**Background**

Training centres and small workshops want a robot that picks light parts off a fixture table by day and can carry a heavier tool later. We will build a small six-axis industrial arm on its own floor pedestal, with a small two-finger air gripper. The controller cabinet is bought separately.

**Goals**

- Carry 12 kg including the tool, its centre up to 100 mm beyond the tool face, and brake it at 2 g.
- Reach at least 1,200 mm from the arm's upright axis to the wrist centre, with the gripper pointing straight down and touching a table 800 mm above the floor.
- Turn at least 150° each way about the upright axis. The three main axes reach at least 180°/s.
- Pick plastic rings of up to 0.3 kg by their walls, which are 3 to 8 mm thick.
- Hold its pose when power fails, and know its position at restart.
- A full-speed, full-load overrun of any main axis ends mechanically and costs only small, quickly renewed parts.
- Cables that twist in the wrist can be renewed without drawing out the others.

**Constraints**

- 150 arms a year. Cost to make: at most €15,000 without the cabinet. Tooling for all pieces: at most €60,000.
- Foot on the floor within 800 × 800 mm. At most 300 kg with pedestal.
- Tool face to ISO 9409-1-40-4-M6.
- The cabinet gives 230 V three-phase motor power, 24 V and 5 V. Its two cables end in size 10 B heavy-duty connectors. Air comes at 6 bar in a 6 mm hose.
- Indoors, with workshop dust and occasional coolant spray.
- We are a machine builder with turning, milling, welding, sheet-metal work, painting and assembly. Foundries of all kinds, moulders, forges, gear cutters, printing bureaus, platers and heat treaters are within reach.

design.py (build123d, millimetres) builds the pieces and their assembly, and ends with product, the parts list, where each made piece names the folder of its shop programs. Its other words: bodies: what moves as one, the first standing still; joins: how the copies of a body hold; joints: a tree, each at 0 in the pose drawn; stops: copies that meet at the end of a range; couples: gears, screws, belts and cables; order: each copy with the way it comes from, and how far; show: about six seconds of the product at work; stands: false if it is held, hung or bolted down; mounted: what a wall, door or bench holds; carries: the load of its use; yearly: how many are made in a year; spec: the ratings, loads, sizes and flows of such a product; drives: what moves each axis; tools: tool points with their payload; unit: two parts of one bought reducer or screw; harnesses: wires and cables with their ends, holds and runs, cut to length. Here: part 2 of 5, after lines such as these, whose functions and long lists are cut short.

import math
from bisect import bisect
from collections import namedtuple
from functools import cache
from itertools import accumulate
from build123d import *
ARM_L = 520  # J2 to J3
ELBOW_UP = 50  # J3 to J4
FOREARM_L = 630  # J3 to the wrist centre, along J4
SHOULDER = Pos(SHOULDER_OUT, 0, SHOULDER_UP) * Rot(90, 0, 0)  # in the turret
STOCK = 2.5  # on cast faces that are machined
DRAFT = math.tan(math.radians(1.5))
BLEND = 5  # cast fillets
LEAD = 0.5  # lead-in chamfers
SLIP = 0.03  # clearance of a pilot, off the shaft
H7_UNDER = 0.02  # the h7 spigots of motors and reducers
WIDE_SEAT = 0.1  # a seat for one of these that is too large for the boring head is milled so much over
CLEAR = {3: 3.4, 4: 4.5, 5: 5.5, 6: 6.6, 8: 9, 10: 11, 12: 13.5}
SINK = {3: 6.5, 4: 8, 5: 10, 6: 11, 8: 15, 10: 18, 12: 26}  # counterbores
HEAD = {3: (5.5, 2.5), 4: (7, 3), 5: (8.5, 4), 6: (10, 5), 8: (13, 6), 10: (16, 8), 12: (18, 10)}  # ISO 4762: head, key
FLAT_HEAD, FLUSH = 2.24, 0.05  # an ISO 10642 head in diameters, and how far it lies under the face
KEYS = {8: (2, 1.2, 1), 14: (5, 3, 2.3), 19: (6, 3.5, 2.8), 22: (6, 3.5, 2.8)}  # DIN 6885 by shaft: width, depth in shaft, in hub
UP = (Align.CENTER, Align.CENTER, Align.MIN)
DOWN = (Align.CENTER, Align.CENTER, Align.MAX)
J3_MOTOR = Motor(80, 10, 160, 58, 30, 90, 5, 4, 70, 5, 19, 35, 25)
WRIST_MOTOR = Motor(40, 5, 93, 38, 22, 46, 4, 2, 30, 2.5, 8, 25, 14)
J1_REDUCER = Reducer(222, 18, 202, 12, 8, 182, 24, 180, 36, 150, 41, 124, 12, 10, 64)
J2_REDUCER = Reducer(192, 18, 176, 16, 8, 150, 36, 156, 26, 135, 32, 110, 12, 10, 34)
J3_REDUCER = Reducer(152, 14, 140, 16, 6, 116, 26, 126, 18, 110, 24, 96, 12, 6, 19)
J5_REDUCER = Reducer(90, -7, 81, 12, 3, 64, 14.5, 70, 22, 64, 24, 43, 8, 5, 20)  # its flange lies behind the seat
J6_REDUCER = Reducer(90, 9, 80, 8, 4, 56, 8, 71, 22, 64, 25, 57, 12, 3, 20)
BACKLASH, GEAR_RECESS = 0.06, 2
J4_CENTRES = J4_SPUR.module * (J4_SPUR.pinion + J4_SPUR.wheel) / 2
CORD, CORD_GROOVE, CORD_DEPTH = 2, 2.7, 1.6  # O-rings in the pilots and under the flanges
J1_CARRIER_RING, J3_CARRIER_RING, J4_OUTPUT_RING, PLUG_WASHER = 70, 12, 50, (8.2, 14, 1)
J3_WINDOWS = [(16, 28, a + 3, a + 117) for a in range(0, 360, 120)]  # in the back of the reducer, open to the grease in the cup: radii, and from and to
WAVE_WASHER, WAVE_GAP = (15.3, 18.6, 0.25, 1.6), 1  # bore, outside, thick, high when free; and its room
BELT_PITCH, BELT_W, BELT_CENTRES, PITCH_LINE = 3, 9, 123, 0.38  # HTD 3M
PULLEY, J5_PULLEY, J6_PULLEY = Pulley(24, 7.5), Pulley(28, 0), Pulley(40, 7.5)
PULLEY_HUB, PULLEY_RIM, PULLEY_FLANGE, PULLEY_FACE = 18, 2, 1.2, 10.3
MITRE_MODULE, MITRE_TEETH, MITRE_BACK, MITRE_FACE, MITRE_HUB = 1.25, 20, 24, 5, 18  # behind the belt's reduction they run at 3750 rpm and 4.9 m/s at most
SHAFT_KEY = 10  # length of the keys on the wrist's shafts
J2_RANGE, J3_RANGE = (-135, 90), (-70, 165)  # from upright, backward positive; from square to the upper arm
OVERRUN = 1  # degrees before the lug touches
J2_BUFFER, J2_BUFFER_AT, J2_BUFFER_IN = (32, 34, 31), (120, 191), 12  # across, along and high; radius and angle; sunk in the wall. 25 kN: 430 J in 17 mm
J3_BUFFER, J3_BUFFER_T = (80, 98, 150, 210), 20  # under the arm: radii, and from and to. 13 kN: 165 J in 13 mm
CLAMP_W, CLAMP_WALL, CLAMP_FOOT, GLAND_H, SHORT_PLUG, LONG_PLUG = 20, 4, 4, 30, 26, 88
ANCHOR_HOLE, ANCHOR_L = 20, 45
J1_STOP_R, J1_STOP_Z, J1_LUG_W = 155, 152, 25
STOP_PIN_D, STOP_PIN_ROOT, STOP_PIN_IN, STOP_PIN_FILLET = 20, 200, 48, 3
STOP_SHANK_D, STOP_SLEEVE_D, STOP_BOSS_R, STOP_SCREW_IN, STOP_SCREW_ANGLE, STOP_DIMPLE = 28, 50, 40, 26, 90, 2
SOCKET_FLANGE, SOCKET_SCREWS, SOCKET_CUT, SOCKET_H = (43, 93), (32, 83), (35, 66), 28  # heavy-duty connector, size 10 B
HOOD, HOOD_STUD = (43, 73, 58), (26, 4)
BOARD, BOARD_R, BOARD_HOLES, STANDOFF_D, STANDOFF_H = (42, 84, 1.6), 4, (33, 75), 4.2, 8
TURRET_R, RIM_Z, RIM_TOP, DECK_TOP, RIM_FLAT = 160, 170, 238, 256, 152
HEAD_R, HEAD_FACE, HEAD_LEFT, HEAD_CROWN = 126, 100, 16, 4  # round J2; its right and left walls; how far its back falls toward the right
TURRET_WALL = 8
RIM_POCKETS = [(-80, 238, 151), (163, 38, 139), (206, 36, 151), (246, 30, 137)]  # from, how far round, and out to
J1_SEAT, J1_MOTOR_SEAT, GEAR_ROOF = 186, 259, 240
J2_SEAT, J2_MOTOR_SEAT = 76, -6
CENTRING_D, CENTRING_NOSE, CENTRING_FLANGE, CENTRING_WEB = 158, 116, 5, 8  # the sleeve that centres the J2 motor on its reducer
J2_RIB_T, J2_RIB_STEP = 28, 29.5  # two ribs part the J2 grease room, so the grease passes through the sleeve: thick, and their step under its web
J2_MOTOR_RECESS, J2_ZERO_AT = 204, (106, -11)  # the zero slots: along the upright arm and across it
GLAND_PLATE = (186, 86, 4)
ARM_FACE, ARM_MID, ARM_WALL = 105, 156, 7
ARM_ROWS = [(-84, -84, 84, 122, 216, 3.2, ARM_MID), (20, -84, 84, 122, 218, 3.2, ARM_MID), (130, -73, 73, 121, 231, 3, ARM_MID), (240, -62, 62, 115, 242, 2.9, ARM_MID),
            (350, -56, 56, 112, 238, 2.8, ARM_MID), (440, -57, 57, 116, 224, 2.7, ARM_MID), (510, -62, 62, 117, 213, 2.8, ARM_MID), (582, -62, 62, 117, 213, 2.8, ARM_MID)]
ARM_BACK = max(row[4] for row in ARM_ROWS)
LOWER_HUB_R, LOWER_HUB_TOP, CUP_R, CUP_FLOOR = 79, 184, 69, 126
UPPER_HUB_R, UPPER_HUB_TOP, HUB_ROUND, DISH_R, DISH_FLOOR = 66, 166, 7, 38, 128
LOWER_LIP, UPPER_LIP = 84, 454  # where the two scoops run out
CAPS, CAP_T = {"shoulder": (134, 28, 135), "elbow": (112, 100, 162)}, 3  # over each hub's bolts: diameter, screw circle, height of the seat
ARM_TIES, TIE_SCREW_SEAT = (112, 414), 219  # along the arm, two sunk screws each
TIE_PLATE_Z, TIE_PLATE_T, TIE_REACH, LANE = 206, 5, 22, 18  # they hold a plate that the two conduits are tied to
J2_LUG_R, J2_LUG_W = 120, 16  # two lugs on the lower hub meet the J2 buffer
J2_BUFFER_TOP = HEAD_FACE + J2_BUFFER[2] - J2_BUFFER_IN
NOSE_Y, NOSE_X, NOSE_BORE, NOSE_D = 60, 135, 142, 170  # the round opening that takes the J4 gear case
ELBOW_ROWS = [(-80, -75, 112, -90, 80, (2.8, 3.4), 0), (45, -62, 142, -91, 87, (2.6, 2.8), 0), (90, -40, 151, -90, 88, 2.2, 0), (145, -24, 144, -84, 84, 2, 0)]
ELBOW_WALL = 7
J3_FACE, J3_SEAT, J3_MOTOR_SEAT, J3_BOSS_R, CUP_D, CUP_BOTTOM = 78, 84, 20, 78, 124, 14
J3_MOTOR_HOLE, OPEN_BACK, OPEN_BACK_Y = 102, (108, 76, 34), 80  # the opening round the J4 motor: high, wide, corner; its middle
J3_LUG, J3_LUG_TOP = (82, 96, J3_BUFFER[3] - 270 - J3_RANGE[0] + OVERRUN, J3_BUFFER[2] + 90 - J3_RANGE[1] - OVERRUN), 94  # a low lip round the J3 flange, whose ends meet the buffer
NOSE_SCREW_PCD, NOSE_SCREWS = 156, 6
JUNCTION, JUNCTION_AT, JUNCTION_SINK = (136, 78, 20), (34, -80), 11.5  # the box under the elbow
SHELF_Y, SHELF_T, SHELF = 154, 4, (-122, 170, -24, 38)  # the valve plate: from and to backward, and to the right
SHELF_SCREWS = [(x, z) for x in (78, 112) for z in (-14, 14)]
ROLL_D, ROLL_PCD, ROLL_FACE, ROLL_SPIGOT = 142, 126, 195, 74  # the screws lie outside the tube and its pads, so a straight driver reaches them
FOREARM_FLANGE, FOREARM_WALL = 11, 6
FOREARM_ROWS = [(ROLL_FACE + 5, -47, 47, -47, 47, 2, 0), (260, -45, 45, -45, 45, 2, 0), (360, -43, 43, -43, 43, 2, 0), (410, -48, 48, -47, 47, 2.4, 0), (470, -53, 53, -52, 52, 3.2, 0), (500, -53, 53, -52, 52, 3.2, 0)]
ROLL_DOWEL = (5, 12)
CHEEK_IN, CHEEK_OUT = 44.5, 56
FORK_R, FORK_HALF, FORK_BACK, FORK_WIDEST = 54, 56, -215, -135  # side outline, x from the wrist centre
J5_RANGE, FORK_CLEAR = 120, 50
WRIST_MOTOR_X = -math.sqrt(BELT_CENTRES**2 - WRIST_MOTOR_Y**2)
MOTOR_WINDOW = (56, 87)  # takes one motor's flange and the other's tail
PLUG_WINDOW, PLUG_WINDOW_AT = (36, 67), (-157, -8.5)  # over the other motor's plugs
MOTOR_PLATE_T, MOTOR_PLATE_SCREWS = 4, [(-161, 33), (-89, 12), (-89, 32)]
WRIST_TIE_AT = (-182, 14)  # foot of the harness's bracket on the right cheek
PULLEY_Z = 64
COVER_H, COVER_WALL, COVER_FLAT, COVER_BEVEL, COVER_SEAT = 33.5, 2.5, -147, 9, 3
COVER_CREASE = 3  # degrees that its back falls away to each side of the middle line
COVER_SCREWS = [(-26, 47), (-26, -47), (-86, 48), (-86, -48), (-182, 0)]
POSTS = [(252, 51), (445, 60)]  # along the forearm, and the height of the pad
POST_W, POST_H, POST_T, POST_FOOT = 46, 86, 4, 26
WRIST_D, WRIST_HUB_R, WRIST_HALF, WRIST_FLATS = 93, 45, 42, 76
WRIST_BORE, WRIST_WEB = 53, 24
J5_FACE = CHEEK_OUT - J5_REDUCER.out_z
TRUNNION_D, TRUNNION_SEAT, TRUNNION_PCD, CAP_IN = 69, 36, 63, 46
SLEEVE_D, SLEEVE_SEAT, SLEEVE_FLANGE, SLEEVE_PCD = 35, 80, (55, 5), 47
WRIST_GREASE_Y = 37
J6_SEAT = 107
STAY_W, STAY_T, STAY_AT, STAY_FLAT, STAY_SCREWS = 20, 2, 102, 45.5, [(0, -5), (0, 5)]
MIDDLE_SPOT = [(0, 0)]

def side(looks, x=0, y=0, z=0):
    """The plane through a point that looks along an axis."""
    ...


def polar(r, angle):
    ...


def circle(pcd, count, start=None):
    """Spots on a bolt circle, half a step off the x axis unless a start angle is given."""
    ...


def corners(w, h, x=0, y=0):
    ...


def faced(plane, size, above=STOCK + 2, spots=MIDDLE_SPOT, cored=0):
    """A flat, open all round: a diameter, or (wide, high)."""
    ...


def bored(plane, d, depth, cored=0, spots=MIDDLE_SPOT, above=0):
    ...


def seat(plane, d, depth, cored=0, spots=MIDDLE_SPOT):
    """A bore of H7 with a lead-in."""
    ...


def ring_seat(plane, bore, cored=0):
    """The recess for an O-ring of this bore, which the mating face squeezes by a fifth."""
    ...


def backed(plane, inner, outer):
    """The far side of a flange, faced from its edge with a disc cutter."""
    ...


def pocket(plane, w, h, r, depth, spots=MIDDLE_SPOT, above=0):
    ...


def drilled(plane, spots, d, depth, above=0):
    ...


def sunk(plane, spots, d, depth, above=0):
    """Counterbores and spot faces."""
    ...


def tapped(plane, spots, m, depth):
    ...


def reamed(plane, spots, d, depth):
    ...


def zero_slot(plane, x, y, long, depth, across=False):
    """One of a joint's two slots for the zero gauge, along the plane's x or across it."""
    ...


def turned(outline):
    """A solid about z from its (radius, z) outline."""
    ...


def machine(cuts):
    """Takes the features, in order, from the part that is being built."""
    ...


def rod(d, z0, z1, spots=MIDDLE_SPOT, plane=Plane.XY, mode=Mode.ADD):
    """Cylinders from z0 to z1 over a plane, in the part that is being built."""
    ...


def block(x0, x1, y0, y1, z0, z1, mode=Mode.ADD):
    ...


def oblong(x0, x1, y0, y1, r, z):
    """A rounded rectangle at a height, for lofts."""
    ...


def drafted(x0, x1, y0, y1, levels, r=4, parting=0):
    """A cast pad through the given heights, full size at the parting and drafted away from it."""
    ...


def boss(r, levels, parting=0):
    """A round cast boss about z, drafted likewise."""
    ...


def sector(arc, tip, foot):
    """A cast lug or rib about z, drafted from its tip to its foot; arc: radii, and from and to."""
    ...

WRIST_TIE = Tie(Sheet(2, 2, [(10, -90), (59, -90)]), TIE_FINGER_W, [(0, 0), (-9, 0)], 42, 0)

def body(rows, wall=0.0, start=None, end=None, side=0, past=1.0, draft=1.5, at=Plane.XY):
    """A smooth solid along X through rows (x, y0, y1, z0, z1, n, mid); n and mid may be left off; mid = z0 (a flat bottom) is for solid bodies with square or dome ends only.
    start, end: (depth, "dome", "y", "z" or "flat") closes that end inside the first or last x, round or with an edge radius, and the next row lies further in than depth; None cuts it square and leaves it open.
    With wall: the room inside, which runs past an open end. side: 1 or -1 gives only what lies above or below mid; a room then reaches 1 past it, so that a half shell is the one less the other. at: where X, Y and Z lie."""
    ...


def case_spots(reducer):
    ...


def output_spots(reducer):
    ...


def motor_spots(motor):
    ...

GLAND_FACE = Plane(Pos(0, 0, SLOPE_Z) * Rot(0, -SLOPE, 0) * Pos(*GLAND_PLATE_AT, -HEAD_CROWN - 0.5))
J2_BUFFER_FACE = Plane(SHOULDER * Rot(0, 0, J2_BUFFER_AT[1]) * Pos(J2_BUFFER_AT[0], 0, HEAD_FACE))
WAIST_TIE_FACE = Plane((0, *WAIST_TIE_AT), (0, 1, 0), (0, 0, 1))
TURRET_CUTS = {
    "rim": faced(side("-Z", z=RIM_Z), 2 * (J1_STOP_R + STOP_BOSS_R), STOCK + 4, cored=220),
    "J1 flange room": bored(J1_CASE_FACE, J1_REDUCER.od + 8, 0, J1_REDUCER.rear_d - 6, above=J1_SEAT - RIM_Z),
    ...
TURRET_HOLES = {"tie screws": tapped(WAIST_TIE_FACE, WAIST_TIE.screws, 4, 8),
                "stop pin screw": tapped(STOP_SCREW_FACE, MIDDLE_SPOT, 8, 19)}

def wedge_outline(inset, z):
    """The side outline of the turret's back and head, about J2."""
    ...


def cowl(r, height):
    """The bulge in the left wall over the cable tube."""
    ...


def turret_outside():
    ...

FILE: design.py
@cache
def turret_rooms():
    """The J1 gear room with the cable room over it, and the J2 grease room."""
    flange, pilot = J1_REDUCER.od / 2 + 1, J1_REDUCER.rear_d / 2 - 3
    stop_boss = 2 * STOP_BOSS_R, STOP_PIN_ROOT - 3, STOP_PIN_ROOT + STOP_PIN_IN + 7, [(J1_STOP_R, 0)]
    with BuildPart() as cable:
        inside, wall = TURRET_WALL + 7, TURRET_WALL + 2
        add(SHOULDER * Solid.make_loft([wedge_outline(inside + e, z) for e, z in ((0, wall - HEAD_LEFT), (0, HEAD_FACE - 2 * wall), (wall, HEAD_FACE - wall))], ruled=True))
        rod(2 * (TURRET_R - 14), GEAR_ROOF + 13, 500, mode=Mode.INTERSECT)
        rod(2 * (HEAD_R - 4), -10, HEAD_FACE, plane=Plane(SHOULDER), mode=Mode.SUBTRACT)
        rod(J2_BUFFER[1] + 24, -J2_BUFFER_IN - 17, 0, plane=J2_BUFFER_FACE, mode=Mode.SUBTRACT)
        add(cowl(26, 73))
        with BuildSketch(GLAND_FACE.offset(-14)):
            with Locations((6, 0)):
                RectangleRounded(GLAND_PLATE[0] - 44, GLAND_PLATE[1] - 18, 14)
        extrude(amount=22)
        add(turned([(0, RIM_Z - 10), (flange, RIM_Z - 10), (flange, J1_SEAT - STOCK), (pilot, J1_SEAT - STOCK), (pilot, GEAR_ROOF - 7), (pilot - 5, GEAR_ROOF - STOCK),
                    (27, GEAR_ROOF - STOCK), (27, DECK_TOP + 4), (0, DECK_TOP + 4)]))
        add(WAIST_TIE_FACE.location * drafted(-20, 8, -9, 9, (-13, 0), parting=-13), mode=Mode.SUBTRACT)
        for start, span, out in RIM_POCKETS:
            with BuildSketch(Plane.XZ.rotated((0, 0, start))) as gap:
                Polygon((flange + 11, RIM_Z - 10), (out, RIM_Z - 10), (out - 2, RIM_TOP - 2), (flange + 6, RIM_TOP - 2), align=None)
                fillet(gap.vertices().sort_by(Axis.Y)[-2:], 6)
            revolve(axis=Axis.Z, revolution_arc=span)
        rod(*stop_boss, mode=Mode.SUBTRACT)
        add(Pos(J1_STOP_R, 0) * drafted(-STOP_SLEEVE_D / 2, STOP_BOSS_R + 2, -STOP_SLEEVE_D / 2 - 1, STOP_SLEEVE_D / 2 + 1, (RIM_Z - 10, STOP_PIN_ROOT - STOCK), 8, RIM_Z))
        rod(STOP_SLEEVE_D - 8, RIM_Z - 10, STOP_PIN_ROOT + STOP_PIN_IN - STOCK, [(J1_STOP_R, 0)])
    flange, pilot, motor, wide, floor = J2_REDUCER.od / 2 - 2, CENTRING_D / 2 - 3, CENTRING_NOSE / 2 - 3, HEAD_R - 13, J2_SEAT - CENTRING_FLANGE + STOCK
    with BuildPart() as grease:
        add(SHOULDER * turned([(0, 16), (82, 16), (88, 5), (wide - 5, 5), (wide, 10), (wide, 39), (wide - 5, 44), (0, 44)]))
        add(SHOULDER * drafted(-HEAD_R, HEAD_R, -J2_RIB_T / 2, J2_RIB_T / 2, (0, 50), parting=50), mode=Mode.SUBTRACT)  # the ribs, which also feed the motor's seat as it freezes
        fillet(grease.edges(Select.NEW), 3)
        add(SHOULDER * turned([(0, -12), (motor, -12), (motor, J2_RIB_STEP + STOCK), (pilot, J2_RIB_STEP + STOCK), (pilot, floor), (flange, floor), (flange, HEAD_FACE + 4), (0, HEAD_FACE + 4)]))
        rod(*stop_boss, mode=Mode.SUBTRACT)
    return cable.part, grease.part


def make_turret():
    with BuildPart() as turret:
        add(turret_outside())
        add(turret_rooms(), mode=Mode.SUBTRACT)
        machine(TURRET_CUTS | TURRET_HOLES)
    return turret.part


# ---------------------------------------------------------------- Upper arm
J2_OUT, J3_OUT = J2_SEAT + J2_REDUCER.out_z, J3_SEAT + J3_REDUCER.out_z
J3_SCREW_SEAT = CAPS["elbow"][2] - 9
J3_GREASE = [(0, 16), (0, -16)]  # inlet, outlet; an O-ring seals each to its own way through the carrier
J3_BUFFER_FACE = side("-Z", ARM_L, 0, ARM_FACE)
J3_BUFFER_SCREWS = [polar(sum(J3_BUFFER[:2]) / 2, 180 + a) for a in (-14, 0, 14)]
CAP_FACES = {name: side("+Z", x, 0, CAPS[name][2]) for name, x in zip(CAPS, (0, ARM_L))}
TIE_PLATE_SCREWS = [(0, -13), (0, 13)]
ARM_TIE_SCREWS = [(x + u, v) for x in ARM_TIES for u, v in TIE_PLATE_SCREWS]
ARM_CUTS = {
    "shoulder face": faced(side("-Z", z=ARM_FACE), 2 * J2_LUG_R + 24),
    "elbow face": faced(J3_BUFFER_FACE, 2 * J3_BUFFER[1] + 6),
    "J2 carrier seat": seat(side("-Z", z=ARM_FACE), J2_REDUCER.out_d + WIDE_SEAT, J2_OUT - ARM_FACE),
    "J3 carrier seat": seat(side("-Z", ARM_L, 0, ARM_FACE), J3_REDUCER.out_d + WIDE_SEAT, J3_OUT - ARM_FACE),
    "J3 carrier O-rings": bored(side("-Z", ARM_L, 0, J3_OUT), J3_CARRIER_RING + 2 * CORD, CORD_DEPTH, spots=J3_GREASE),
    "J2 screw seats": sunk(side("+Z", z=CUP_FLOOR - 2), output_spots(J2_REDUCER), SINK[J2_REDUCER.out_screw], 0, 3),
    "J2 screw holes": drilled(side("+Z", z=CUP_FLOOR - 2), output_spots(J2_REDUCER), CLEAR[J2_REDUCER.out_screw], CUP_FLOOR - J2_OUT - 1.5),
    "J3 screw seats": sunk(side("+Z", ARM_L, 0, J3_SCREW_SEAT), output_spots(J3_REDUCER), SINK[6], 0, 12),
    "J3 screw holes": drilled(side("+Z", ARM_L, 0, J3_SCREW_SEAT), output_spots(J3_REDUCER), CLEAR[6], J3_SCREW_SEAT - J3_OUT + 1),
    "J2 zero slot": zero_slot(side("-Z", z=ARM_FACE), *J2_ZERO_AT, 48, 3),
    "J3 zero slot": zero_slot(J3_BUFFER_FACE, -UPPER_HUB_R - 4, 0, 18, 3),
    "buffer screws": tapped(J3_BUFFER_FACE, J3_BUFFER_SCREWS, 6, 12),
    "tie screw seats": sunk(side("+Z", z=TIE_SCREW_SEAT), ARM_TIE_SCREWS, SINK[5], 0, 12),
    "tie screw holes": drilled(side("+Z", z=TIE_SCREW_SEAT), ARM_TIE_SCREWS, CLEAR[5], TIE_SCREW_SEAT - TIE_PLATE_Z + 1),
    "shoulder cap seat": faced(CAP_FACES["shoulder"], CAPS["shoulder"][1] + 20),
    "elbow cap seat": bored(CAP_FACES["elbow"], CAPS["elbow"][0] + 1, 0, 2 * DISH_R - 2, above=8),
    **{f"{name} cap screws": tapped(face, circle(CAPS[name][1], 3, 0), 3, 7) for name, face in CAP_FACES.items()},
    "J3 grease seats": sunk(side("+Z", ARM_L, 0, DISH_FLOOR - 2), J3_GREASE, SINK[8], 0, 3),
    "J3 grease inlet": tapped(side("+Z", ARM_L, 0, DISH_FLOOR - 2), J3_GREASE[:1], 6, 21),
    "J3 grease outlet": tapped(side("+Z", ARM_L, 0, DISH_FLOOR - 2), J3_GREASE[1:], 8, 21),
}


def j2_lug(limit, way):
    """A lug whose flat side meets the buffer past this end of J2's range; its back runs into the hub as a buttress."""
    levels = []
    for z in (ARM_FACE - STOCK, ARM_MID, ARM_MID + 4):
        e = DRAFT * (abs(z - ARM_MID) + J2_BUFFER_TOP - ARM_MID)
        front = J2_BUFFER[1] / 2 + e
        outline = Wire.make_polygon([(x, way * y, z) for x, y in ((30 + e, front), (J2_LUG_R - e, front), (J2_LUG_R - e, front + J2_LUG_W - 2 * e), (30 + e, CUP_R - e))])
        levels.append(outline.fillet_2d(6, outline.vertices()))
    return Rot(0, 0, J2_BUFFER_AT[1] - 90 - limit + way * OVERRUN) * Solid.make_loft(levels, ruled=True)


@cache
def arm_outside():
    with BuildPart() as arm:
        add(body(ARM_ROWS, start=(ARM_ROWS[0][2], "z"), end=(ARM_ROWS[-1][2], "z")))
        with BuildSketch(Plane.XZ):  # the scoops where the conduits go in and come out
            for lip, high, start, floor, end in ((LOWER_LIP, ARM_BACK - 10, -20, LOWER_HUB_TOP, -100), (UPPER_LIP, ARM_BACK - 17, ARM_L, UPPER_HUB_TOP - 2, 600)):
                with BuildLine():
                    Polyline((lip, high), (end, high), (end, floor), (start, floor))
                    TangentArc((start, floor), (lip, high), tangent=(lip - start, 0))
                make_face()
        extrude(amount=100, both=True, mode=Mode.SUBTRACT)
        add(boss(LOWER_HUB_R + 1, (ARM_FACE - STOCK, ARM_MID - 2), ARM_MID))
        fillet(arm.edges(Select.NEW), BLEND)
        with BuildPart() as hub:
            add(Pos(ARM_L, 0) * boss(UPPER_HUB_R + 1, (ARM_FACE - STOCK, ARM_MID, UPPER_HUB_TOP), ARM_MID))
            fillet(hub.edges().sort_by(Axis.Z)[-1], HUB_ROUND)
        add([j2_lug(limit, way) for limit, way in zip(J2_RANGE, (1, -1))])
        add(Pos(ARM_L, 0) * sector((UPPER_HUB_R - 6, *J3_BUFFER[1:]), ARM_FACE - STOCK, ARM_MID - 4))
    return arm.part


@cache
def arm_room():
    post, post_top = CAPS["shoulder"][1] / 2 + 6, CAPS["shoulder"][2] + STOCK
    with BuildPart() as room:
        add(body(ARM_ROWS[1:-1], ARM_WALL))
        rod(2 * UPPER_HUB_R - 8, ARM_FACE, UPPER_HUB_TOP - 0.5, [(ARM_L, 0)], mode=Mode.SUBTRACT)
        block(ARM_L - 36, ARM_L, -70, 70, ARM_FACE, UPPER_HUB_TOP - 0.5, Mode.SUBTRACT)
        add([Pos(x, y) * boss(7, (TIE_PLATE_Z, ARM_BACK), ARM_BACK) for x, y in ARM_TIE_SCREWS], mode=Mode.SUBTRACT)
        add(turned([(0, post_top), (post, post_top), (post + 3, CUP_FLOOR), (CUP_R - 5, CUP_FLOOR), (CUP_R, CUP_FLOOR + 6), (CUP_R + 3, ARM_BACK - 10), (0, ARM_BACK - 10)]))
        rod(2 * CUP_R - 3, LOWER_HUB_TOP + 12, ARM_BACK - 10, [(8, 0)])  # leaves the lower lip blunt
        rim = CAPS["elbow"][0] / 2 + 1
        add(Pos(ARM_L, 0) * turned([(0, DISH_FLOOR), (DISH_R - 6, DISH_FLOOR), (DISH_R - 2, DISH_FLOOR + 4), (DISH_R, UPPER_HUB_TOP - 1.5), (rim, UPPER_HUB_TOP - 1.5), (rim + 1, 200), (0, 200)]))
    return room.part


def make_upper_arm():
    with BuildPart() as arm:
        add(arm_outside())
        add(arm_room(), mode=Mode.SUBTRACT)
        machine(ARM_CUTS)
    return arm.part


# ---------------------------------------------------------------- Elbow housing
J4_MOTOR_Y = ELBOW_UP + J4_CENTRES
NOSE_FACE = side("+X", NOSE_X, NOSE_Y)
NOSE_SPOTS = circle(NOSE_SCREW_PCD, NOSE_SCREWS)
JUNCTION_FACE = side("-Y", *JUNCTION_AT)
JUNCTION_SCREWS = corners(JUNCTION[0] - 12, JUNCTION[1] - 12)
J3_LUG_SPOT = polar(sum(J3_LUG[:2]) / 2, sum(J3_LUG[2:]) / 2)
ELBOW_CUTS = {
    "J3 face": bored(side("+Z", z=J3_FACE), 2 * J3_BOSS_R + 4, 0, CUP_D - 6, above=12),
    "cup seat": seat(side("+Z", z=J3_FACE), CUP_D, 28, CUP_D - 6),
    "J3 case screws": tapped(side("+Z", z=J3_FACE), case_spots(J3_REDUCER), 6, 17),
    "zero gauge hole": tapped(side("+Z", z=J3_LUG_TOP), [(49, 75)], 5, 8),
    "zero slot": zero_slot(side("+Z", z=J3_FACE), 0, -J3_BOSS_R - 2, 14, 8, True),
    "nose face": faced(NOSE_FACE, NOSE_D + 16, above=STOCK + 4, cored=NOSE_BORE - 8),
    "gear case seat": seat(NOSE_FACE, NOSE_BORE, 24, NOSE_BORE - 6),
    "gear case screws": tapped(NOSE_FACE, NOSE_SPOTS, 6, 14),
    "junction face": faced(JUNCTION_FACE, (JUNCTION[0] + 8, JUNCTION[1] + 8)),
    "junction screws": tapped(JUNCTION_FACE, JUNCTION_SCREWS, 4, 9),
    "shelf pad": faced(side("+Y", 95, SHELF_Y), (64, 56)),
    "shelf screws": tapped(side("+Y", 0, SHELF_Y), SHELF_SCREWS, 5, 9),
}


@cache
def elbow_outside():
    (x, y), (long, wide, _) = JUNCTION_AT, JUNCTION
    with BuildPart() as elbow:
        add(body(ELBOW_ROWS, start=(80, "z")))
        add(drafted(-200, NOSE_X + STOCK + 2, -200, 200, (-120, 0, 120)), mode=Mode.INTERSECT)
        add(turned([(0, -62), (J3_BOSS_R - 26, -62), (J3_BOSS_R - 3.5, -27), (J3_BOSS_R + 1, 0), (J3_BOSS_R - 0.5, J3_FACE + STOCK), (0, J3_FACE + STOCK)]))
        add(drafted(x - long / 2 - 1, x + long / 2 + 1, y - STOCK - 1, 0, (-wide / 2, 0, wide / 2), 6))
        add(drafted(68, 122, 130, SHELF_Y + STOCK, (-24, 0, 24)))
        fillet(elbow.edges(Select.NEW), BLEND)
        add(sector(J3_LUG, J3_LUG_TOP, J3_FACE - 8))
    return elbow.part


@cache
def elbow_room():
    with BuildPart() as room:
        add(body([*ELBOW_ROWS[:3], (NOSE_X - 20, -31, 149, -88, 87, 2.1, 0)], ELBOW_WALL, start=(80, "z")))
        rod(2 * J3_BOSS_R + 2, J3_FACE - 22, 100, mode=Mode.SUBTRACT)
        add(sector((J3_BOSS_R - 4, J3_LUG[1] + 4, J3_LUG[2] - 4, J3_LUG[3] + 4), J3_FACE - 5, 100), mode=Mode.SUBTRACT)
        rod(CUP_D - 6, 0, 92)
        rod(CUP_D + 6, 10, J3_FACE - 24)
        rod(J3_MOTOR_HOLE, -110, -40)
        rod(NOSE_BORE - 6, -30, 8, plane=NOSE_FACE)
        with BuildSketch(side("+X", -100, OPEN_BACK_Y)):  # the open back round the J4 motor
            RectangleRounded(*OPEN_BACK)
        extrude(amount=140)
        with BuildSketch(JUNCTION_FACE.offset(6)):
            RectangleRounded(JUNCTION[0] - 24, JUNCTION[1] - 22, 10)
        extrude(amount=-70)
    return room.part


def make_elbow_housing():
    with BuildPart() as elbow:
        add(elbow_outside())
        add(elbow_room(), mode=Mode.SUBTRACT)
        machine(ELBOW_CUTS)
    return elbow.part


# ---------------------------------------------------------------- Forearm
FORK_SIDES = [Location(), Rot(180, 0, 0)]  # right for J5, left for J6: the same pieces, half a turn about J4
CHEEKS = [Plane(Pos(FOREARM_L, 0) * turn * Pos(0, 0, CHEEK_OUT)) for turn in FORK_SIDES]
WINDOW_AT, CORE_HOLE = (WRIST_MOTOR_X - 4, 0), 46
ROLL_SCREWS, ROLL_DOWEL_SPOT = circle(ROLL_PCD, 8, 0), circle(ROLL_PCD, 8)[0]
POST_SCREWS = [(0, -12), (0, 12)]
WRIST_TIE_FACE = Plane(CHEEKS[0].location * Pos(*WRIST_TIE_AT))
POST_FACES = [side("+Y", x + POST_FOOT - 9, y) for x, y in POSTS]
FOREARM_CUTS = {
    **{f"{name} {what}": cut for name, cheek in zip(("right", "left"), CHEEKS) for what, cut in (
        ("cheek", faced(cheek, (FORK_R - FORK_BACK + 10, 2 * FORK_HALF + 10), spots=[((FORK_R + FORK_BACK) / 2, 0)])),
        ("J5 seat", seat(cheek, J5_REDUCER.front_d, CHEEK_OUT - CHEEK_IN + 1, J5_REDUCER.front_d - 6)),
        ("motor window", pocket(cheek, *MOTOR_WINDOW, 3.5, 9, [WINDOW_AT])),
        ("plug window", pocket(cheek, *PLUG_WINDOW, 3.5, 9, [PLUG_WINDOW_AT])),
        ("J5 screws", tapped(cheek, case_spots(J5_REDUCER), 3, 8)),
        ("plate screws", tapped(cheek, MOTOR_PLATE_SCREWS, 4, 9)),
        ("cover screws", tapped(cheek, COVER_SCREWS, 3, 8)))},
    "tie screws": tapped(WRIST_TIE_FACE, WRIST_TIE.screws, 4, 9),
    "zero slot": zero_slot(side("+Y", FOREARM_L, FORK_R, -CHEEK_IN), 0, 0, 15, 3, True),
    "flange face": faced(side("-X", ROLL_FACE), ROLL_D + 6, STOCK + 4, cored=ROLL_SPIGOT - 8),
    "back of the flange": backed(side("-X", ROLL_FACE + FOREARM_FLANGE), ROLL_PCD - 11, ROLL_D),
    "spigot seat": seat(side("-X", ROLL_FACE), ROLL_SPIGOT, 6, ROLL_SPIGOT - 6),
    "flange holes": drilled(side("-X", ROLL_FACE), ROLL_SCREWS, CLEAR[6], FOREARM_FLANGE + 1),
    "dowel hole": reamed(side("-X", ROLL_FACE, *ROLL_DOWEL_SPOT), MIDDLE_SPOT, ROLL_DOWEL[0], 6),
    **{f"post {k} {what}": cut for k, face in enumerate(POST_FACES, 1) for what, cut in (("pad", faced(face, (POST_FOOT + 14, POST_W + 4))), ("screws", tapped(face, POST_SCREWS, 4, 8)))},
}


def fork_outline(inset, z, back=FORK_BACK, tail=FORK_WIDEST, crease=0):
    """The side outline of the fork and its covers, about J5: round in front, and a full curve from tail to back, where its halves may meet in a crease."""
    r, half = FORK_R - inset, FORK_HALF - inset
    pull = tail + (back - tail) * 0.7
    quarters = [Edge.make_bezier((tail, s * half, z), (pull, s * half, z), (back + half * math.tan(math.radians(crease)), s * half * 0.7, z), (back, 0, z)) for s in (1, -1)]
    return Wire([Edge.make_three_point_arc((0, -r, z), (r, 0, z), (0, r, z)), Edge.make_line((0, r, z), (tail, half, z)), *quarters, Edge.make_line((tail, -half, z), (0, -r, z))])


def fork_gap(clear, half):
    """The room that the wrist body sweeps between the cheeks."""
    lean = math.radians(180 - J5_RANGE)
    with BuildPart() as gap:
        with BuildSketch() as sweep_room:
            Polygon((-clear / math.sin(lean), 0), *((-(clear + 70 * math.cos(lean)) / math.sin(lean), -70), (70, -70), (70, 70)), (-(clear + 70 * math.cos(lean)) / math.sin(lean), 70), align=None)
            fillet(sweep_room.vertices().sort_by_distance((0, 0, 0))[0], 20)
        extrude(amount=half, both=True)
    return gap.part


@cache
def forearm_outside():
    with BuildPart() as forearm:
        add(body(FOREARM_ROWS))
        add(Pos(FOREARM_L, 0) * Solid.make_loft([fork_outline(e, z, FORK_BACK + e) for e, z in ((0, -CHEEK_OUT - STOCK), (-1.5, 0), (0, CHEEK_OUT + STOCK))], ruled=True))
        back = FOREARM_FLANGE + STOCK + 1.5
        with BuildPart():
            rod(ROLL_D, -8, back + 1, plane=side("+X", ROLL_FACE))
            add(drafted(ROLL_FACE - STOCK - 1.5, ROLL_FACE + back, -80, 80, (-80, 0, 80)), mode=Mode.INTERSECT)
        add(side("+X", ROLL_FACE).location * turned([(0, 0), (48.5, 0), (48.5, back + 1), (44, back + 12), (0, back + 12)]))
        add([drafted(x - 3, x + POST_FOOT + 3, 30, y + STOCK, (-POST_W / 2, 0, POST_W / 2), 3) for x, y in POSTS])
        fillet(forearm.edges(Select.NEW).filter_by(lambda edge: edge.center().X < FOREARM_ROWS[2][0]), BLEND)
    return forearm.part


@cache
def forearm_rooms():
    """The hollow from the flange to the motor room, and the gap of the fork."""
    with BuildPart() as room:
        inset, half = FOREARM_WALL + 1, CHEEK_OUT - FOREARM_WALL - 1
        add(Pos(FOREARM_L, 0) * Solid.make_loft([fork_outline(inset, z, FORK_BACK + inset) for z in (-half, half)], ruled=True))
        add(Pos(FOREARM_L, 0) * fork_gap(FORK_CLEAR + FOREARM_WALL, 60), mode=Mode.SUBTRACT)
        rod(11, -60, 60, [(FOREARM_L + x, y) for x, y in COVER_SCREWS[2:4]], mode=Mode.SUBTRACT)
        add(body([(ROLL_FACE + 20, *FOREARM_ROWS[0][1:]), *FOREARM_ROWS[1:5]], FOREARM_WALL))
        rod(ROLL_SPIGOT - 6, -8, 30, plane=side("+X", ROLL_FACE))
        for cheek in CHEEKS:
            rod(CORE_HOLE, -10, STOCK + 1, [WINDOW_AT], cheek)
    with BuildPart() as gap:
        add(fork_gap(FORK_CLEAR, CHEEK_IN))
        rod(J5_REDUCER.front_d - 6, -CHEEK_OUT - STOCK - 1, CHEEK_OUT + STOCK + 1)
    return room.part, Pos(FOREARM_L, 0) * gap.part


def make_forearm():
    with BuildPart() as forearm:
        add(forearm_outside())
        add(forearm_rooms(), mode=Mode.SUBTRACT)
        machine(FOREARM_CUTS)
    return forearm.part

def cover_shape(wall, z0):
    """The belt cover's outside, or its inside: upright, then bevelled to the flat, with a long slope behind."""
    levels = ((0, z0), (1.5, COVER_H - COVER_BEVEL - wall / 3), (4, COVER_H - 3.5 - 2 * wall / 3), (COVER_BEVEL - wall / 2, COVER_H - wall))
    backs = [FORK_BACK + (COVER_FLAT - FORK_BACK) * max(z - 5, 0) / (COVER_H - 5) + (2.7 if z > 5 else 1) * wall for _, z in levels]
    rows = [fork_outline(e + wall, z, back, max(FORK_WIDEST, back + 14), COVER_CREASE * (z > 5)) for (e, z), back in zip(levels, backs)]
    ridge, fall = COVER_H - wall - 0.2, 2 * FORK_HALF * math.tan(math.radians(COVER_CREASE))
    with BuildPart() as shape:
        with BuildSketch(Plane.YZ):
            Polygon((0, ridge), (-2 * FORK_HALF, ridge - fall), (-2 * FORK_HALF, -2), (2 * FORK_HALF, -2), (2 * FORK_HALF, ridge - fall), align=None)
        extrude(amount=10 - FORK_BACK, both=True)
        add(Solid.make_loft([rows[0], fork_outline(0.3 + wall, 5 - 0.6 * wall, FORK_BACK + 0.3 + wall), *rows[1:]], ruled=True), mode=Mode.INTERSECT)
    return shape.part


def make_belt_cover():
    lean = COVER_H * DRAFT / 2
    with BuildPart() as cover:
        add(cover_shape(0, 0))
        with BuildPart(mode=Mode.SUBTRACT):
            add(cover_shape(COVER_WALL, -1))
            with Locations(*[(x, y, -2) for x, y in COVER_SCREWS]):  # screw bosses
                Cone(5.6, 5.6 + lean, COVER_H, align=UP, mode=Mode.SUBTRACT)
        with Locations(*[(x, y, COVER_SEAT) for x, y in COVER_SCREWS]):
            Cone(SINK[3] / 2, SINK[3] / 2 + lean, COVER_H, align=UP, mode=Mode.SUBTRACT)
        rod(CLEAR[3], -1, COVER_H, COVER_SCREWS, mode=Mode.SUBTRACT)
    return cover.part


# ---------------------------------------------------------------- Wrist body
J6_CASE_FACE = side("+X", J6_SEAT)
WRIST_PORTS = {"inlet": (side("+Y", y=WRIST_GREASE_Y), 6), "outlet": (side("-Y", y=-WRIST_GREASE_Y), 8)}
STAY_FACE = side("+Y", STAY_AT, STAY_FLAT)
WRIST_CUTS = {
    "left flat": pocket(side("-Z", (WRIST_FLATS - 60) / 2, 0, -WRIST_HALF), WRIST_FLATS + 60, 110, 11, 0, above=6),
    "trunnion room": bored(side("-Z", z=-WRIST_HALF), TRUNNION_D + 1, WRIST_HALF - TRUNNION_SEAT, WRIST_BORE - 7),
    "trunnion O-ring": ring_seat(side("-Z", z=-TRUNNION_SEAT), WRIST_BORE, WRIST_BORE - 7),
    "gear room": seat(side("-Z", z=CORD_DEPTH - TRUNNION_SEAT), WRIST_BORE, TRUNNION_SEAT - CORD_DEPTH + WRIST_WEB, 0),
    "J5 zero slot": zero_slot(side("+Y", 0, WRIST_HUB_R + 2, -WRIST_HALF), 0, 0, 24, 3, True),
    "J6 zero slot": zero_slot(side("-Z", z=-WRIST_D / 2), J6_SEAT - 2, 0, 18, 2.5),
    "trunnion screws": tapped(side("-Z", z=-TRUNNION_SEAT), circle(TRUNNION_PCD, 6), 3, 8),
    "right flat": pocket(side("+Z", (WRIST_FLATS - 60) / 2, 0, WRIST_HALF), WRIST_FLATS + 60, 110, 11, 0, above=6),
    "J5 case room": bored(side("+Z", z=WRIST_HALF), J5_REDUCER.front_d + 2, WRIST_HALF - J5_FACE - 1.5),
    "J5 output seat": seat(side("+Z", z=J5_FACE + 1.5), J5_REDUCER.out_d, 1.5),
    "J5 output screws": drilled(side("+Z", z=J5_FACE), output_spots(J5_REDUCER), CLEAR[J5_REDUCER.out_screw], J5_FACE - WRIST_WEB + 1),
    "J6 face": faced(J6_CASE_FACE, WRIST_D + 4, STOCK + 3),
    "J6 reducer seat": seat(J6_CASE_FACE, J6_REDUCER.rear_d, J6_SEAT - SLEEVE_SEAT, SLEEVE_D - 7),
    "sleeve O-ring": ring_seat(side("+X", SLEEVE_SEAT), SLEEVE_D, SLEEVE_D - 7),
    "sleeve seat": seat(side("+X", SLEEVE_SEAT - CORD_DEPTH), SLEEVE_D, SLEEVE_SEAT - CORD_DEPTH - 18, SLEEVE_D - 7),
    "J6 case screws": tapped(J6_CASE_FACE, case_spots(J6_REDUCER), 4, 13),
    "sleeve screws": tapped(side("+X", SLEEVE_SEAT), circle(SLEEVE_PCD, 4), 4, 9),
    "stay flat": pocket(STAY_FACE, 28, STAY_W + 16, 5.5, 0, [(8, 0)], 3),
    "stay screws": tapped(STAY_FACE, STAY_SCREWS, 4, 9.5),
    **{f"wrist grease {port}{what}": cut for port, (face, m) in WRIST_PORTS.items() for what, cut in (
        (" seat", sunk(face, MIDDLE_SPOT, SINK[10], 0, 12)), ("", tapped(face, MIDDLE_SPOT, m, 14)))},
}


WRIST_HOLES = {f"zero gauge hole {k}": tapped(Plane(Rot(a, 0, 0) * side("-Y", J6_SEAT - 20, -WRIST_D / 2).location), MIDDLE_SPOT, 6, 9) for k, a in enumerate((-15, 15), 1)}


@cache
def wrist_outside():
    with BuildPart() as wrist:
        add(boss(WRIST_HUB_R + 2.5, (-WRIST_HALF - STOCK, 0, WRIST_HALF + STOCK)))
        add(side("+X").location * turned([(0, 0), (WRIST_HALF + 1, 0), (WRIST_D / 2, 50), (WRIST_D / 2, J6_SEAT + STOCK), (0, J6_SEAT + STOCK + 2)]))
    return wrist.part


@cache
def wrist_room():
    with BuildPart() as room:
        rod(WRIST_BORE - 7, -WRIST_HALF - 6, WRIST_WEB - STOCK)
        rod(SLEEVE_D - 7, 0, J6_SEAT, plane=side("+X"))
        rod(J6_REDUCER.rear_d - 7, SLEEVE_SEAT + STOCK, J6_SEAT + 6, plane=side("+X"))
    return room.part


def make_wrist_body():
    with BuildPart() as wrist:
        add(wrist_outside())
        add(wrist_room(), mode=Mode.SUBTRACT)
        machine(WRIST_CUTS | WRIST_HOLES)
    return wrist.part


# ---------------------------------------------------------------- Motors and reducers, as bought
def motor_sockets(motor):
    """The mouths of the power and the encoder socket, which look to +x: M23 on the big motors, sealed latching housings on those of the open elbow, crimp housings inside the forearm."""
    if motor.size > 100:
        return side("+X", motor.size / 2 + 12, 0, 42 - motor.body), side("+X", motor.cap_d / 2 + 12, 0, -motor.body - motor.cap / 2)
    spots = {80: ((0, -46), (0, -22)), 60: ((-9, -149), (9, -149)), 40: ((0, -77), (0, -96))}[motor.size]
    return [side("+X", motor.size / 2 + (5 if motor is WRIST_MOTOR else 2), y, z) for y, z in spots]


def rotor_steps(motor):
    """Magnet pack, brake disc and encoder disc as (diameter, from, to)"""
    return [(0.45 * motor.size, -motor.flange - 4, -0.62 * motor.body), (0.6 * motor.size, -0.8 * motor.body, -0.8 * motor.body - 4), (0.5 * motor.cap_d, -motor.body - 8, -motor.body - 10)]


def make_motor(motor):
    """AC servo motor: the case with stator, brake and encoder."""
    half, end, corner = motor.size / 2, -motor.body - motor.cap, motor.pcd / 2 + 0.9 * motor.screw + 0.5
    notch = motor.pcd / 2 / math.sqrt(2) - HEAD[motor.screw][0] / 2 - 1
    with BuildPart() as case:
        with BuildSketch():
            Rectangle(motor.size, motor.size)
            Circle(corner, mode=Mode.INTERSECT)
            with Locations(*motor_spots(motor)):
                Circle(CLEAR[motor.screw] / 2, mode=Mode.SUBTRACT)
        extrude(amount=-motor.flange)
        with BuildSketch() as profile:
            Rectangle(motor.size, motor.size)
            with GridLocations(2 * notch + half, 2 * notch + half, 2, 2):  # ways for the screws
                RectangleRounded(half, half, motor.screw * 0.8, mode=Mode.SUBTRACT)
            if motor.size > 60:  # cooling ribs
                with PolarLocations(half, 3, start_angle=90, angular_range=270), Locations(*[(0, s * (notch - 6 * k)) for s in (1, -1) for k in (1, 2, 3)]):
                    Rectangle(4, 2.5, mode=Mode.SUBTRACT)
        extrude(amount=-motor.body)
        with BuildSketch(Plane.XY.offset(-motor.body)):
            if motor.size > 100:
                Circle(motor.cap_d / 2 - 1)
            else:
                Rectangle(motor.cap_d, motor.cap_d)
                Rectangle(1.12 * motor.cap_d, 1.12 * motor.cap_d, rotation=45, mode=Mode.INTERSECT)
            if motor.size <= 60:
                add(profile.sketch, mode=Mode.INTERSECT)
        extrude(amount=-motor.cap)
        chamfer(case.faces().sort_by(Axis.Z)[0].edges(), motor.size / 40)
        if motor.size > 100:  # ribs round the encoder's cap, and the block that carries its socket
            rod(5, end + 4, -motor.body, circle(motor.cap_d - 3, 24)[2:-2])
            block(18, motor.cap_d / 2, -19, 19, end - 2, -motor.body)
        add(turned([(0, 0), ((motor.pilot - H7_UNDER) / 2, 0), ((motor.pilot - H7_UNDER) / 2, motor.pilot_h - LEAD), (motor.pilot / 2 - LEAD, motor.pilot_h), (0, motor.pilot_h)]))
        if motor is J3_MOTOR:
            rod(24, end - 8, end)  # cover of the encoder's hub
        for mouth in motor_sockets(motor):
            with Locations(mouth):
                if motor.size > 100:
                    Cylinder(10, 14, align=DOWN)
                    with Locations((0, 0, -9)):
                        Box(26, 26, 4, align=DOWN)
                else:
                    Box(16, 12 if motor is WRIST_MOTOR else 22, 7, align=DOWN)
        rod(motor.shaft + 0.1, -motor.body - 12, motor.pilot_h, mode=Mode.SUBTRACT)
        for d, z0, z1 in rotor_steps(motor):
            rod(d + 1, z0 + 0.2, z1 - 0.2, mode=Mode.SUBTRACT)
    return case.part


def key_place(motor):
    return side("+X", motor.shaft / 2 - KEYS[motor.shaft][1], 0, motor.shaft_l - 2 - motor.key_l / 2).location


def make_key(width, length):
    with BuildPart() as key:
        with BuildSketch():
            SlotOverall(length, width, rotation=90)
        extrude(amount=width)
    return key.part


def keyway(shaft, z0, z1):
    """Cuts the keyway of a hub, toward +x."""
    width, _, deep = KEYS[shaft]
    block(0, shaft / 2 + deep, -width / 2, width / 2, z0, z1, Mode.SUBTRACT)


def keyseat(z):
    """For a key in one of the wrist's shafts, toward +x."""
    width, deep, _ = KEYS[WRIST_MOTOR.shaft]
    return pocket(side("+X", WRIST_MOTOR.shaft / 2, 0, z), width, SHAFT_KEY, 0.99, deep)


def make_rotor(motor):
    with BuildPart() as rotor:
        rod(motor.shaft - 0.01, -motor.body - 11, motor.shaft_l)
        chamfer(rotor.edges().sort_by(Axis.Z)[-1], LEAD)
        for step in rotor_steps(motor):
            rod(*step)
        add(key_place(motor) * make_key(KEYS[motor.shaft][0], motor.key_l), mode=Mode.SUBTRACT)
        rod(motor.shaft + 4, motor.pilot_h + 0.2, PULLEY_Z - CHEEK_OUT if motor is WRIST_MOTOR else motor.pilot_h + 1)  # shoulder for the hub
    return rotor.part


def output_back(reducer):
    """Where the output member begins inside the case: a cycloidal carrier runs right through."""
    return 4 - reducer.rear if reducer.od > 150 else 6


def output_threads(reducer):
    return tapped(side("+Z", z=reducer.out_z), output_spots(reducer), reducer.out_screw, 2.25 * reducer.out_screw + 1)


def make_reducer_case(reducer):
    low = -reducer.rear
    with BuildPart() as case:
        rod(reducer.front_d - H7_UNDER, 0, reducer.front)
        rod(reducer.rear_d - H7_UNDER, low, 0)
        rod(reducer.od, 0, reducer.flange)
        chamfer([case.faces().sort_by(Axis.Z)[k].outer_wire().edge() for k in (0, -1)], 0.8)
        if reducer.rear > 20:
            add(turned(corners(2 * CORD_DEPTH, CORD_GROOVE, reducer.rear_d / 2, -6)), mode=Mode.SUBTRACT)
        rod(CLEAR[reducer.screw], 0, reducer.flange, case_spots(reducer), mode=Mode.SUBTRACT)
        rod(reducer.out_d + 0.1, output_back(reducer) - 0.1, reducer.front, mode=Mode.SUBTRACT)
        rod(reducer.out_d + 4.2, 9.9, 15.1, mode=Mode.SUBTRACT)  # race of the main bearing
        rod(reducer.in_d + 0.1, low, reducer.front, mode=Mode.SUBTRACT)
        rod(reducer.in_d + 10.2, output_back(reducer) - 2.1, reducer.front, mode=Mode.SUBTRACT)
        if reducer is J3_REDUCER:
            add([sector(window, low - 1, output_back(reducer)) for window in J3_WINDOWS], mode=Mode.SUBTRACT)
    return case.part


def make_reducer_output(reducer, hollow=False):
    with BuildPart() as output:
        rod(reducer.out_d - H7_UNDER, output_back(reducer), reducer.out_z)
        chamfer(output.edges().sort_by(Axis.Z)[-1], LEAD)
        rod(reducer.out_d + 4, 10, 15)
        rod(reducer.in_d + 0.1, output_back(reducer), reducer.out_z if hollow else reducer.out_z - 8, mode=Mode.SUBTRACT)
        machine({"threads": output_threads(reducer)})
        if reducer is J3_REDUCER:
            rod(6, output_back(reducer), reducer.out_z, J3_GREASE, mode=Mode.SUBTRACT)
    return output.part


def input_threads(hollow):
    return tapped(side("-Z", z=-hollow.end), circle(hollow.pcd, 6), hollow.screw, 1.5 * hollow.screw + 0.5)


def input_socket(motor, seat_z):
    """Where a motor's shaft lies in the input gear, given its flange's place."""
    return motor.shaft, seat_z + motor.pilot_h + 1, seat_z + motor.shaft_l + 1


def make_reducer_input(reducer, hollow=None, socket=None, stub=0):
    """The input gear or wave generator: hollow with a flange, with a keyed socket (shaft, from, to), or with a stub shaft."""
    back = output_back(reducer)
    with BuildPart() as shaft:
        rod(reducer.in_d, -reducer.rear - 1, reducer.out_z - (1 if hollow else 8.5))
        rod(reducer.in_d + 10, back - 2, back - 0.2)
        if hollow:
            rod(hollow.end_d - SLIP, -hollow.end, -reducer.rear - 0.4)
            rod(hollow.bore, -hollow.end, reducer.out_z, mode=Mode.SUBTRACT)
            rod(hollow.screw, -hollow.end, input_threads(hollow).depth - hollow.end, circle(hollow.pcd, 6), mode=Mode.SUBTRACT)
        elif socket:
            d, z0, z1 = socket
            rod(d + 12, z0, -reducer.rear - 0.4)
            add(turned([(0, z0), (d / 2 + 1, z0), (d / 2, z0 + 1), (d / 2, z1), (0, z1)]), mode=Mode.SUBTRACT)
            keyway(d, z0, z1)
        else:
            rod(WRIST_MOTOR.shaft - 0.01, -stub, 0)
            machine({"keyseat": J5_KEYSEAT})
    return shaft.part


# ---------------------------------------------------------------- Gears, pulleys, belts
def tooth_flank(module, teeth):
    """(radius, half angle of the tooth) from root to tip: a 20 degree involute."""
    r, pressure = module * teeth / 2, math.radians(20)
    involute = lambda a: math.tan(a) - a
    half = (math.pi * module / 2 - BACKLASH) / (2 * r) + involute(pressure)
    return [(q, half - involute(math.acos(min(r * math.cos(pressure) / q, 1)))) for q in (r + k * module for k in (-1.25, -0.7, -0.2, 0.4, 1))]


def toothed(module, teeth):
    """The face of a spur gear with a tooth on +x."""
    flank, edges = tooth_flank(module, teeth), []
    spot = lambda q, a: Vector(q * math.cos(a), q * math.sin(a))
    for k in range(teeth):
        a, step = 2 * math.pi * k / teeth, 2 * math.pi / teeth
        rising, falling = [spot(q, a - h) for q, h in flank], [spot(q, a + h) for q, h in flank[::-1]]
        edges += [Edge.make_spline(rising), Edge.make_three_point_arc(rising[-1], spot(flank[-1][0], a), falling[0]), Edge.make_spline(falling),
                  Edge.make_line(falling[-1], spot(flank[0][0], a + step - flank[0][1]))]
    return Face(Wire(edges))


def set_screw_hole(hub, z):
    return tapped(side("+X", hub / 2, 0, z), MIDDLE_SPOT, 4, (hub - WRIST_MOTOR.shaft) / 2)


def pulley_d(pulley):
    return round(pulley.teeth * BELT_PITCH / math.pi - 2 * PITCH_LINE, 2)


def pulley_screw(pulley):
    """Over the key: in the hub, or between the flanges where there is none."""
    return set_screw_hole(PULLEY_HUB, pulley.hub_l / 2) if pulley.hub_l else set_screw_hole(pulley_d(pulley), PULLEY_FLANGE + PULLEY_FACE / 2)


MITRE_SCREW = set_screw_hole(MITRE_HUB, MITRE_BACK - 3.5)
BELT_Z = PULLEY_Z + PULLEY.hub_l + PULLEY_FLANGE + PULLEY_FACE / 2
J5_KEYSEAT = keyseat(CHEEK_OUT - BELT_Z)


def make_pulley(kind):
    d, low = pulley_d(kind), kind.hub_l + PULLEY_FLANGE
    top = low + PULLEY_FACE + PULLEY_FLANGE
    with BuildPart() as pulley:
        with BuildSketch(Plane.XY.offset(low)):
            Circle(d / 2)
            with PolarLocations(d / 2 - 0.3, kind.teeth):
                Circle(1, mode=Mode.SUBTRACT)
        extrude(amount=PULLEY_FACE)
        for z in (low, top):
            rod(d + 2 * PULLEY_RIM, z - PULLEY_FLANGE, z)
        if kind.hub_l:
            rod(PULLEY_HUB, 0, kind.hub_l)
        rod(WRIST_MOTOR.shaft, 0, top, mode=Mode.SUBTRACT)
        keyway(WRIST_MOTOR.shaft, 0, top)
        rod(4, -pulley_screw(kind).plane.origin.X, 0, plane=pulley_screw(kind).plane, mode=Mode.SUBTRACT)
    return pulley.part


def belt_outline(driven, over):
    """Round the driven pulley at the origin and the motor's behind it."""
    big, small = pulley_d(driven) / 2 + over, pulley_d(PULLEY) / 2 + over
    lean = 90 + math.degrees(math.asin((big - small) / BELT_CENTRES))
    arcs = [Edge.make_three_point_arc(*[Vector(x, 0) + polar(r, a) for a in (lean, middle, -lean)]) for x, r, middle in ((0, big, 0), (-BELT_CENTRES, small, 180))]
    return Wire([*arcs, *(Edge.make_line(arcs[0] @ t, arcs[1] @ t) for t in (0, 1))])


def make_belt(driven):
    with BuildPart() as belt:  # its teeth are left off
        with BuildSketch():
            make_face(belt_outline(driven, 1.2).edges())
            make_face(belt_outline(driven, 0).edges(), mode=Mode.SUBTRACT)
        extrude(amount=BELT_W / 2, both=True)
    return belt.part


def make_mitre_gear():
    """The apex of its pitch cone is the origin; the hub lies toward +z."""
    r, root2 = MITRE_MODULE * MITRE_TEETH / 2, math.sqrt(2)
    toe = 1 - MITRE_FACE / (r * root2)
    flank = tooth_flank(MITRE_MODULE, MITRE_TEETH * root2)
    flank = [(flank[0][0] - 0.5, flank[0][1]), *flank]
    heel = [Vector(q * math.cos(h) / root2, s * q * math.sin(h) * 0.96, 2 * r - q * math.cos(h) / root2) for s in (1, -1) for q, h in flank[::s]]
    root = flank[1][0] / root2
    with BuildPart() as gear:
        add(turned([(0, (2 * r - root) * toe + 0.5), (root * toe - 0.9, (2 * r - root) * toe + 0.5), (root * toe - 0.2, (2 * r - root) * toe - 0.2), (root + 0.2, 2 * r - root + 0.2), (root - 0.8, 2 * r - root + 1.2),
                    (MITRE_HUB / 2, 2 * r - root + 1.2), (MITRE_HUB / 2, MITRE_BACK), (0, MITRE_BACK)]))
        tooth = Solid.make_loft([Wire.make_polygon([p * share for p in heel]) for share in (toe, 1)], ruled=True)
        with PolarLocations(0, MITRE_TEETH):
            add(tooth)
        rod(WRIST_MOTOR.shaft, 0, MITRE_BACK, mode=Mode.SUBTRACT)
        keyway(WRIST_MOTOR.shaft, 0, MITRE_BACK)
        rod(4, -MITRE_HUB / 2, 0, plane=MITRE_SCREW.plane, mode=Mode.SUBTRACT)
    return gear.part


# ---------------------------------------------------------------- Standard parts
def hexagon(across, z0, z1, mode=Mode.ADD):
    add(Solid.extrude(Face(Wire.make_polygon([(*polar(across / math.sqrt(3), 60 * k), z0) for k in range(6)])), (0, 0, z1 - z0)), mode=mode)


@cache
def make_screw(standard, m, length):
    """ISO 4762 cap screw, ISO 10642 countersunk screw, or ISO 4026 set screw."""
    with BuildPart() as screw:
        rod(m, -length, 0)
        chamfer(screw.edges().sort_by(Axis.Z)[0], min(0.12 * m, 0.6))
        if standard == "ISO4762":
            rod(HEAD[m][0], 0, m)
            chamfer(screw.edges().sort_by(Axis.Z)[-1], m / 10)
            hexagon(HEAD[m][1], 0.45 * m, m, Mode.SUBTRACT)
        elif standard == "ISO10642":
            Cone(m / 2, FLAT_HEAD * m / 2, (FLAT_HEAD - 1) * m / 2, align=DOWN)
            hexagon(m / 2 + 0.5, -0.4 * m, 0, Mode.SUBTRACT)
        else:
            hexagon(m / 2, -0.4 * m, 0, Mode.SUBTRACT)
    return screw.part


def make_ring(bore, outside, width):
    with BuildPart() as ring:
        Cylinder(outside / 2, width, align=UP)
        Hole(bore / 2)
    return ring.part


def make_bearing_ring(size, inner):
    """The row of balls is drawn as a collar in the outer ring, which runs in the inner ring's raceway"""
    bore, outside, width = size
    race, way_d = (bore + share * (outside - bore) for share in (0.32, 0.26))
    with BuildPart() as ring:
        if inner:
            add(make_ring(bore, race, width))
            add(Pos(0, 0, width / 4) * make_ring(way_d, outside, width / 2), mode=Mode.SUBTRACT)
        else:
            add([make_ring(race + 2 * SLIP, outside, width), Pos(0, 0, width / 4 + SLIP) * make_ring(way_d + 2 * SLIP, outside, width / 2 - 2 * SLIP)])
    return ring.part


def make_pin(d, length):
    with BuildPart() as pin:
        Cylinder(d / 2, length, align=UP)
        chamfer(pin.edges().filter_by(GeomType.CIRCLE), d / 10)
    return pin.part


def make_diamond_pin(d, length):
    """Its lower half is pressed in; its upper half is a slip fit and bears only on two lands, toward +x and -x."""
    with BuildSketch() as head:
        Circle((d - SLIP) / 2)
        Polygon((0.8 * d, 0), (0, 0.4 * d), (-0.8 * d, 0), (0, -0.4 * d), align=None, mode=Mode.INTERSECT)
    with BuildPart() as pin:
        add(make_pin(d, length))
        with BuildSketch(Plane.XY.offset(length / 2)):
            Circle(d)
            add(head.sketch, mode=Mode.SUBTRACT)
        extrude(amount=length / 2, mode=Mode.SUBTRACT)
    return pin.part


def make_stud():
    with BuildPart() as stud:  # only what stands above the floor; 125 more is bonded into the concrete
        Cylinder(8, ANCHOR_L, align=DOWN)
    return stud.part


def make_air_inlet():
    with BuildPart() as union:
        rod(14, -14, 0)
        hexagon(17, 0, 6)
        rod(12, 6, 12)
        Hole(3)
    return union.part


STANDOFF_THREAD = tapped(side("+Z", z=STANDOFF_H), MIDDLE_SPOT, 3, 5.5)


def make_standoff():
    with BuildPart() as standoff:  # its head, which sinks flush into the sheet, is left off
        rod(STANDOFF_D, 0, STANDOFF_H)
        rod(3, -STANDOFF_THREAD.depth, 0, plane=STANDOFF_THREAD.plane, mode=Mode.SUBTRACT)
    return standoff.part


def make_nut(m, across, height):
    with BuildPart() as nut:
        hexagon(across, 0, height)
        Hole(m / 2)
    return nut.part


def o_ring_bore(reducer):
    return reducer.rear_d - 2 * CORD_DEPTH


def make_o_ring(bore):
    with BuildPart() as ring:
        Torus((bore + CORD) / 2, CORD / 2)
    return ring.part


def make_lip_seal(size):
    """Its open side is z = 0."""
    a, b, width = size[0] / 2, size[1] / 2, size[2]
    t = min((b - a) / 6, 1)
    return turned([(a + t, width), (b, width), (b, 0), (b - 2 * t, 0), (b - 2 * t, width - 2 * t), (a + 3 * t, width - 2 * t), (a + 3 * t, t), (a + t, t), (a - 0.02, 2.5 * t), (a + t, 4 * t)])


def make_wave_washer():
    bore, outside, t, high = WAVE_WASHER
    rims = [Edge.make_spline([(*polar(d / 2, a), (high - t) / 2 * (1 + math.cos(math.radians(3 * a)))) for a in range(0, 360, 10)], periodic=True) for d in (bore, outside)]
    with BuildPart() as washer:
        extrude(Face.make_surface_from_curves(*rims), amount=t, dir=(0, 0, 1))
    return washer.part


def make_grease_nipple():
    with BuildPart() as nipple:  # DIN 71412 A, M6
        add(turned([(1, -5.5), (3, -5.5), (3, 3), (2, 5), (2, 6.5), (3.25, 8), (2.2, 10.5), (1, 10.5)]))
        hexagon(7, 0, 3)
    return nipple.part


# ---------------------------------------------------------------- Connectors, conduit fittings, air parts
def make_socket():
    """Bulkhead housing, size 10 B, with its two locking levers."""
    with BuildPart() as socket:  # the gasket that it is sold with is drawn as part of the flange
        with BuildSketch():
            RectangleRounded(*SOCKET_FLANGE, 4)
            with Locations(*corners(*SOCKET_SCREWS)):
                Circle(CLEAR[4] / 2, mode=Mode.SUBTRACT)
        extrude(amount=4)
        with BuildSketch():
            RectangleRounded(*HOOD[:2], 5)
        extrude(amount=SOCKET_H)
        for s in (1, -1):
            for x in (HOOD[0] / 2, -HOOD[0] / 2 - 3):
                with BuildSketch(Plane.YZ.offset(x)):
                    SlotCenterPoint((s * 34, SOCKET_H + 1), (s * 52, SOCKET_H + 10), 12)
                    with Locations((s * HOOD_STUD[0], SOCKET_H + HOOD_STUD[1])):
                        Circle(6)
                        Circle(2.55, mode=Mode.SUBTRACT)
                extrude(amount=3)
            rod(11, -HOOD[0] / 2 - 2, HOOD[0] / 2 + 2, [(s * 52, SOCKET_H + 10)], Plane.YZ)
        block(-17, 17, -29, 29, 0, SOCKET_H, Mode.SUBTRACT)
    return socket.part


def make_insert():
    with BuildPart() as insert:
        block(-17, 17, -29, 29, 8, SOCKET_H)
    return insert.part


def hood_exit(side_entry):
    """Where the cable leaves the hood's gland."""
    return side("-X", -HOOD[0] / 2 - 24, 8, HOOD[2] - 20) if side_entry else side("+Z", z=HOOD[2] + 24)


def make_hood(side_entry):
    with BuildPart() as hood:
        add(Solid.make_loft([oblong(-HOOD[0] / 2, HOOD[0] / 2, -h, h, 5, z) for h, z in ((HOOD[1] / 2, 0), (HOOD[1] / 2, 16), (HOOD[1] / 2 - 5, HOOD[2]))], ruled=True))
        rod(5, -HOOD[0] / 2 - 0.6, HOOD[0] / 2 + 0.6, [(s * HOOD_STUD[0], HOOD_STUD[1]) for s in (1, -1)], Plane.YZ)  # studs that the levers snap over
        for down in (5, 10, 15):  # grip ribs
            block(-HOOD[0] / 2 - 0.8, HOOD[0] / 2 + 0.8, -20, 20, HOOD[2] - down - 2, HOOD[2] - down)
        rod(28, -25, -17, plane=hood_exit(side_entry))
        add(hood_exit(side_entry).location * turned([(0, -18), (13, -18), (13, -5), (10, 0), (0, 0)]))
    return hood.part


PLUG_NUT = tapped(side("+Z"), MIDDLE_SPOT, 20, 7)


def plug_exit(reach):
    return side("+Y", 0, 40, reach)


def make_motor_plug(reach):
    """Angled round plug with a conduit nut; the cable leaves toward +y."""
    with BuildPart() as plug:
        rod(29, -7, 12)
        rod(20, -7, 0, mode=Mode.SUBTRACT)  # coupling nut
        rod(24, 0, reach + 13)
        fillet(plug.edges().sort_by(Axis.Z)[-1], 2)
        rod(20, -40, 0, plane=plug_exit(reach))
        rod(28, -16, 0, plane=plug_exit(reach))
        with Locations(plug_exit(reach).offset(-5)):  # the ears of its saddle clamp, with their screws
            Box(7, 42, 9)
            with GridLocations(0, 35, 1, 2):
                Cylinder(2.75, 12, rotation=(0, 90, 0))
        if reach > SHORT_PLUG:
            hexagon(28, reach / 2, reach / 2 + 12)
    return plug.part
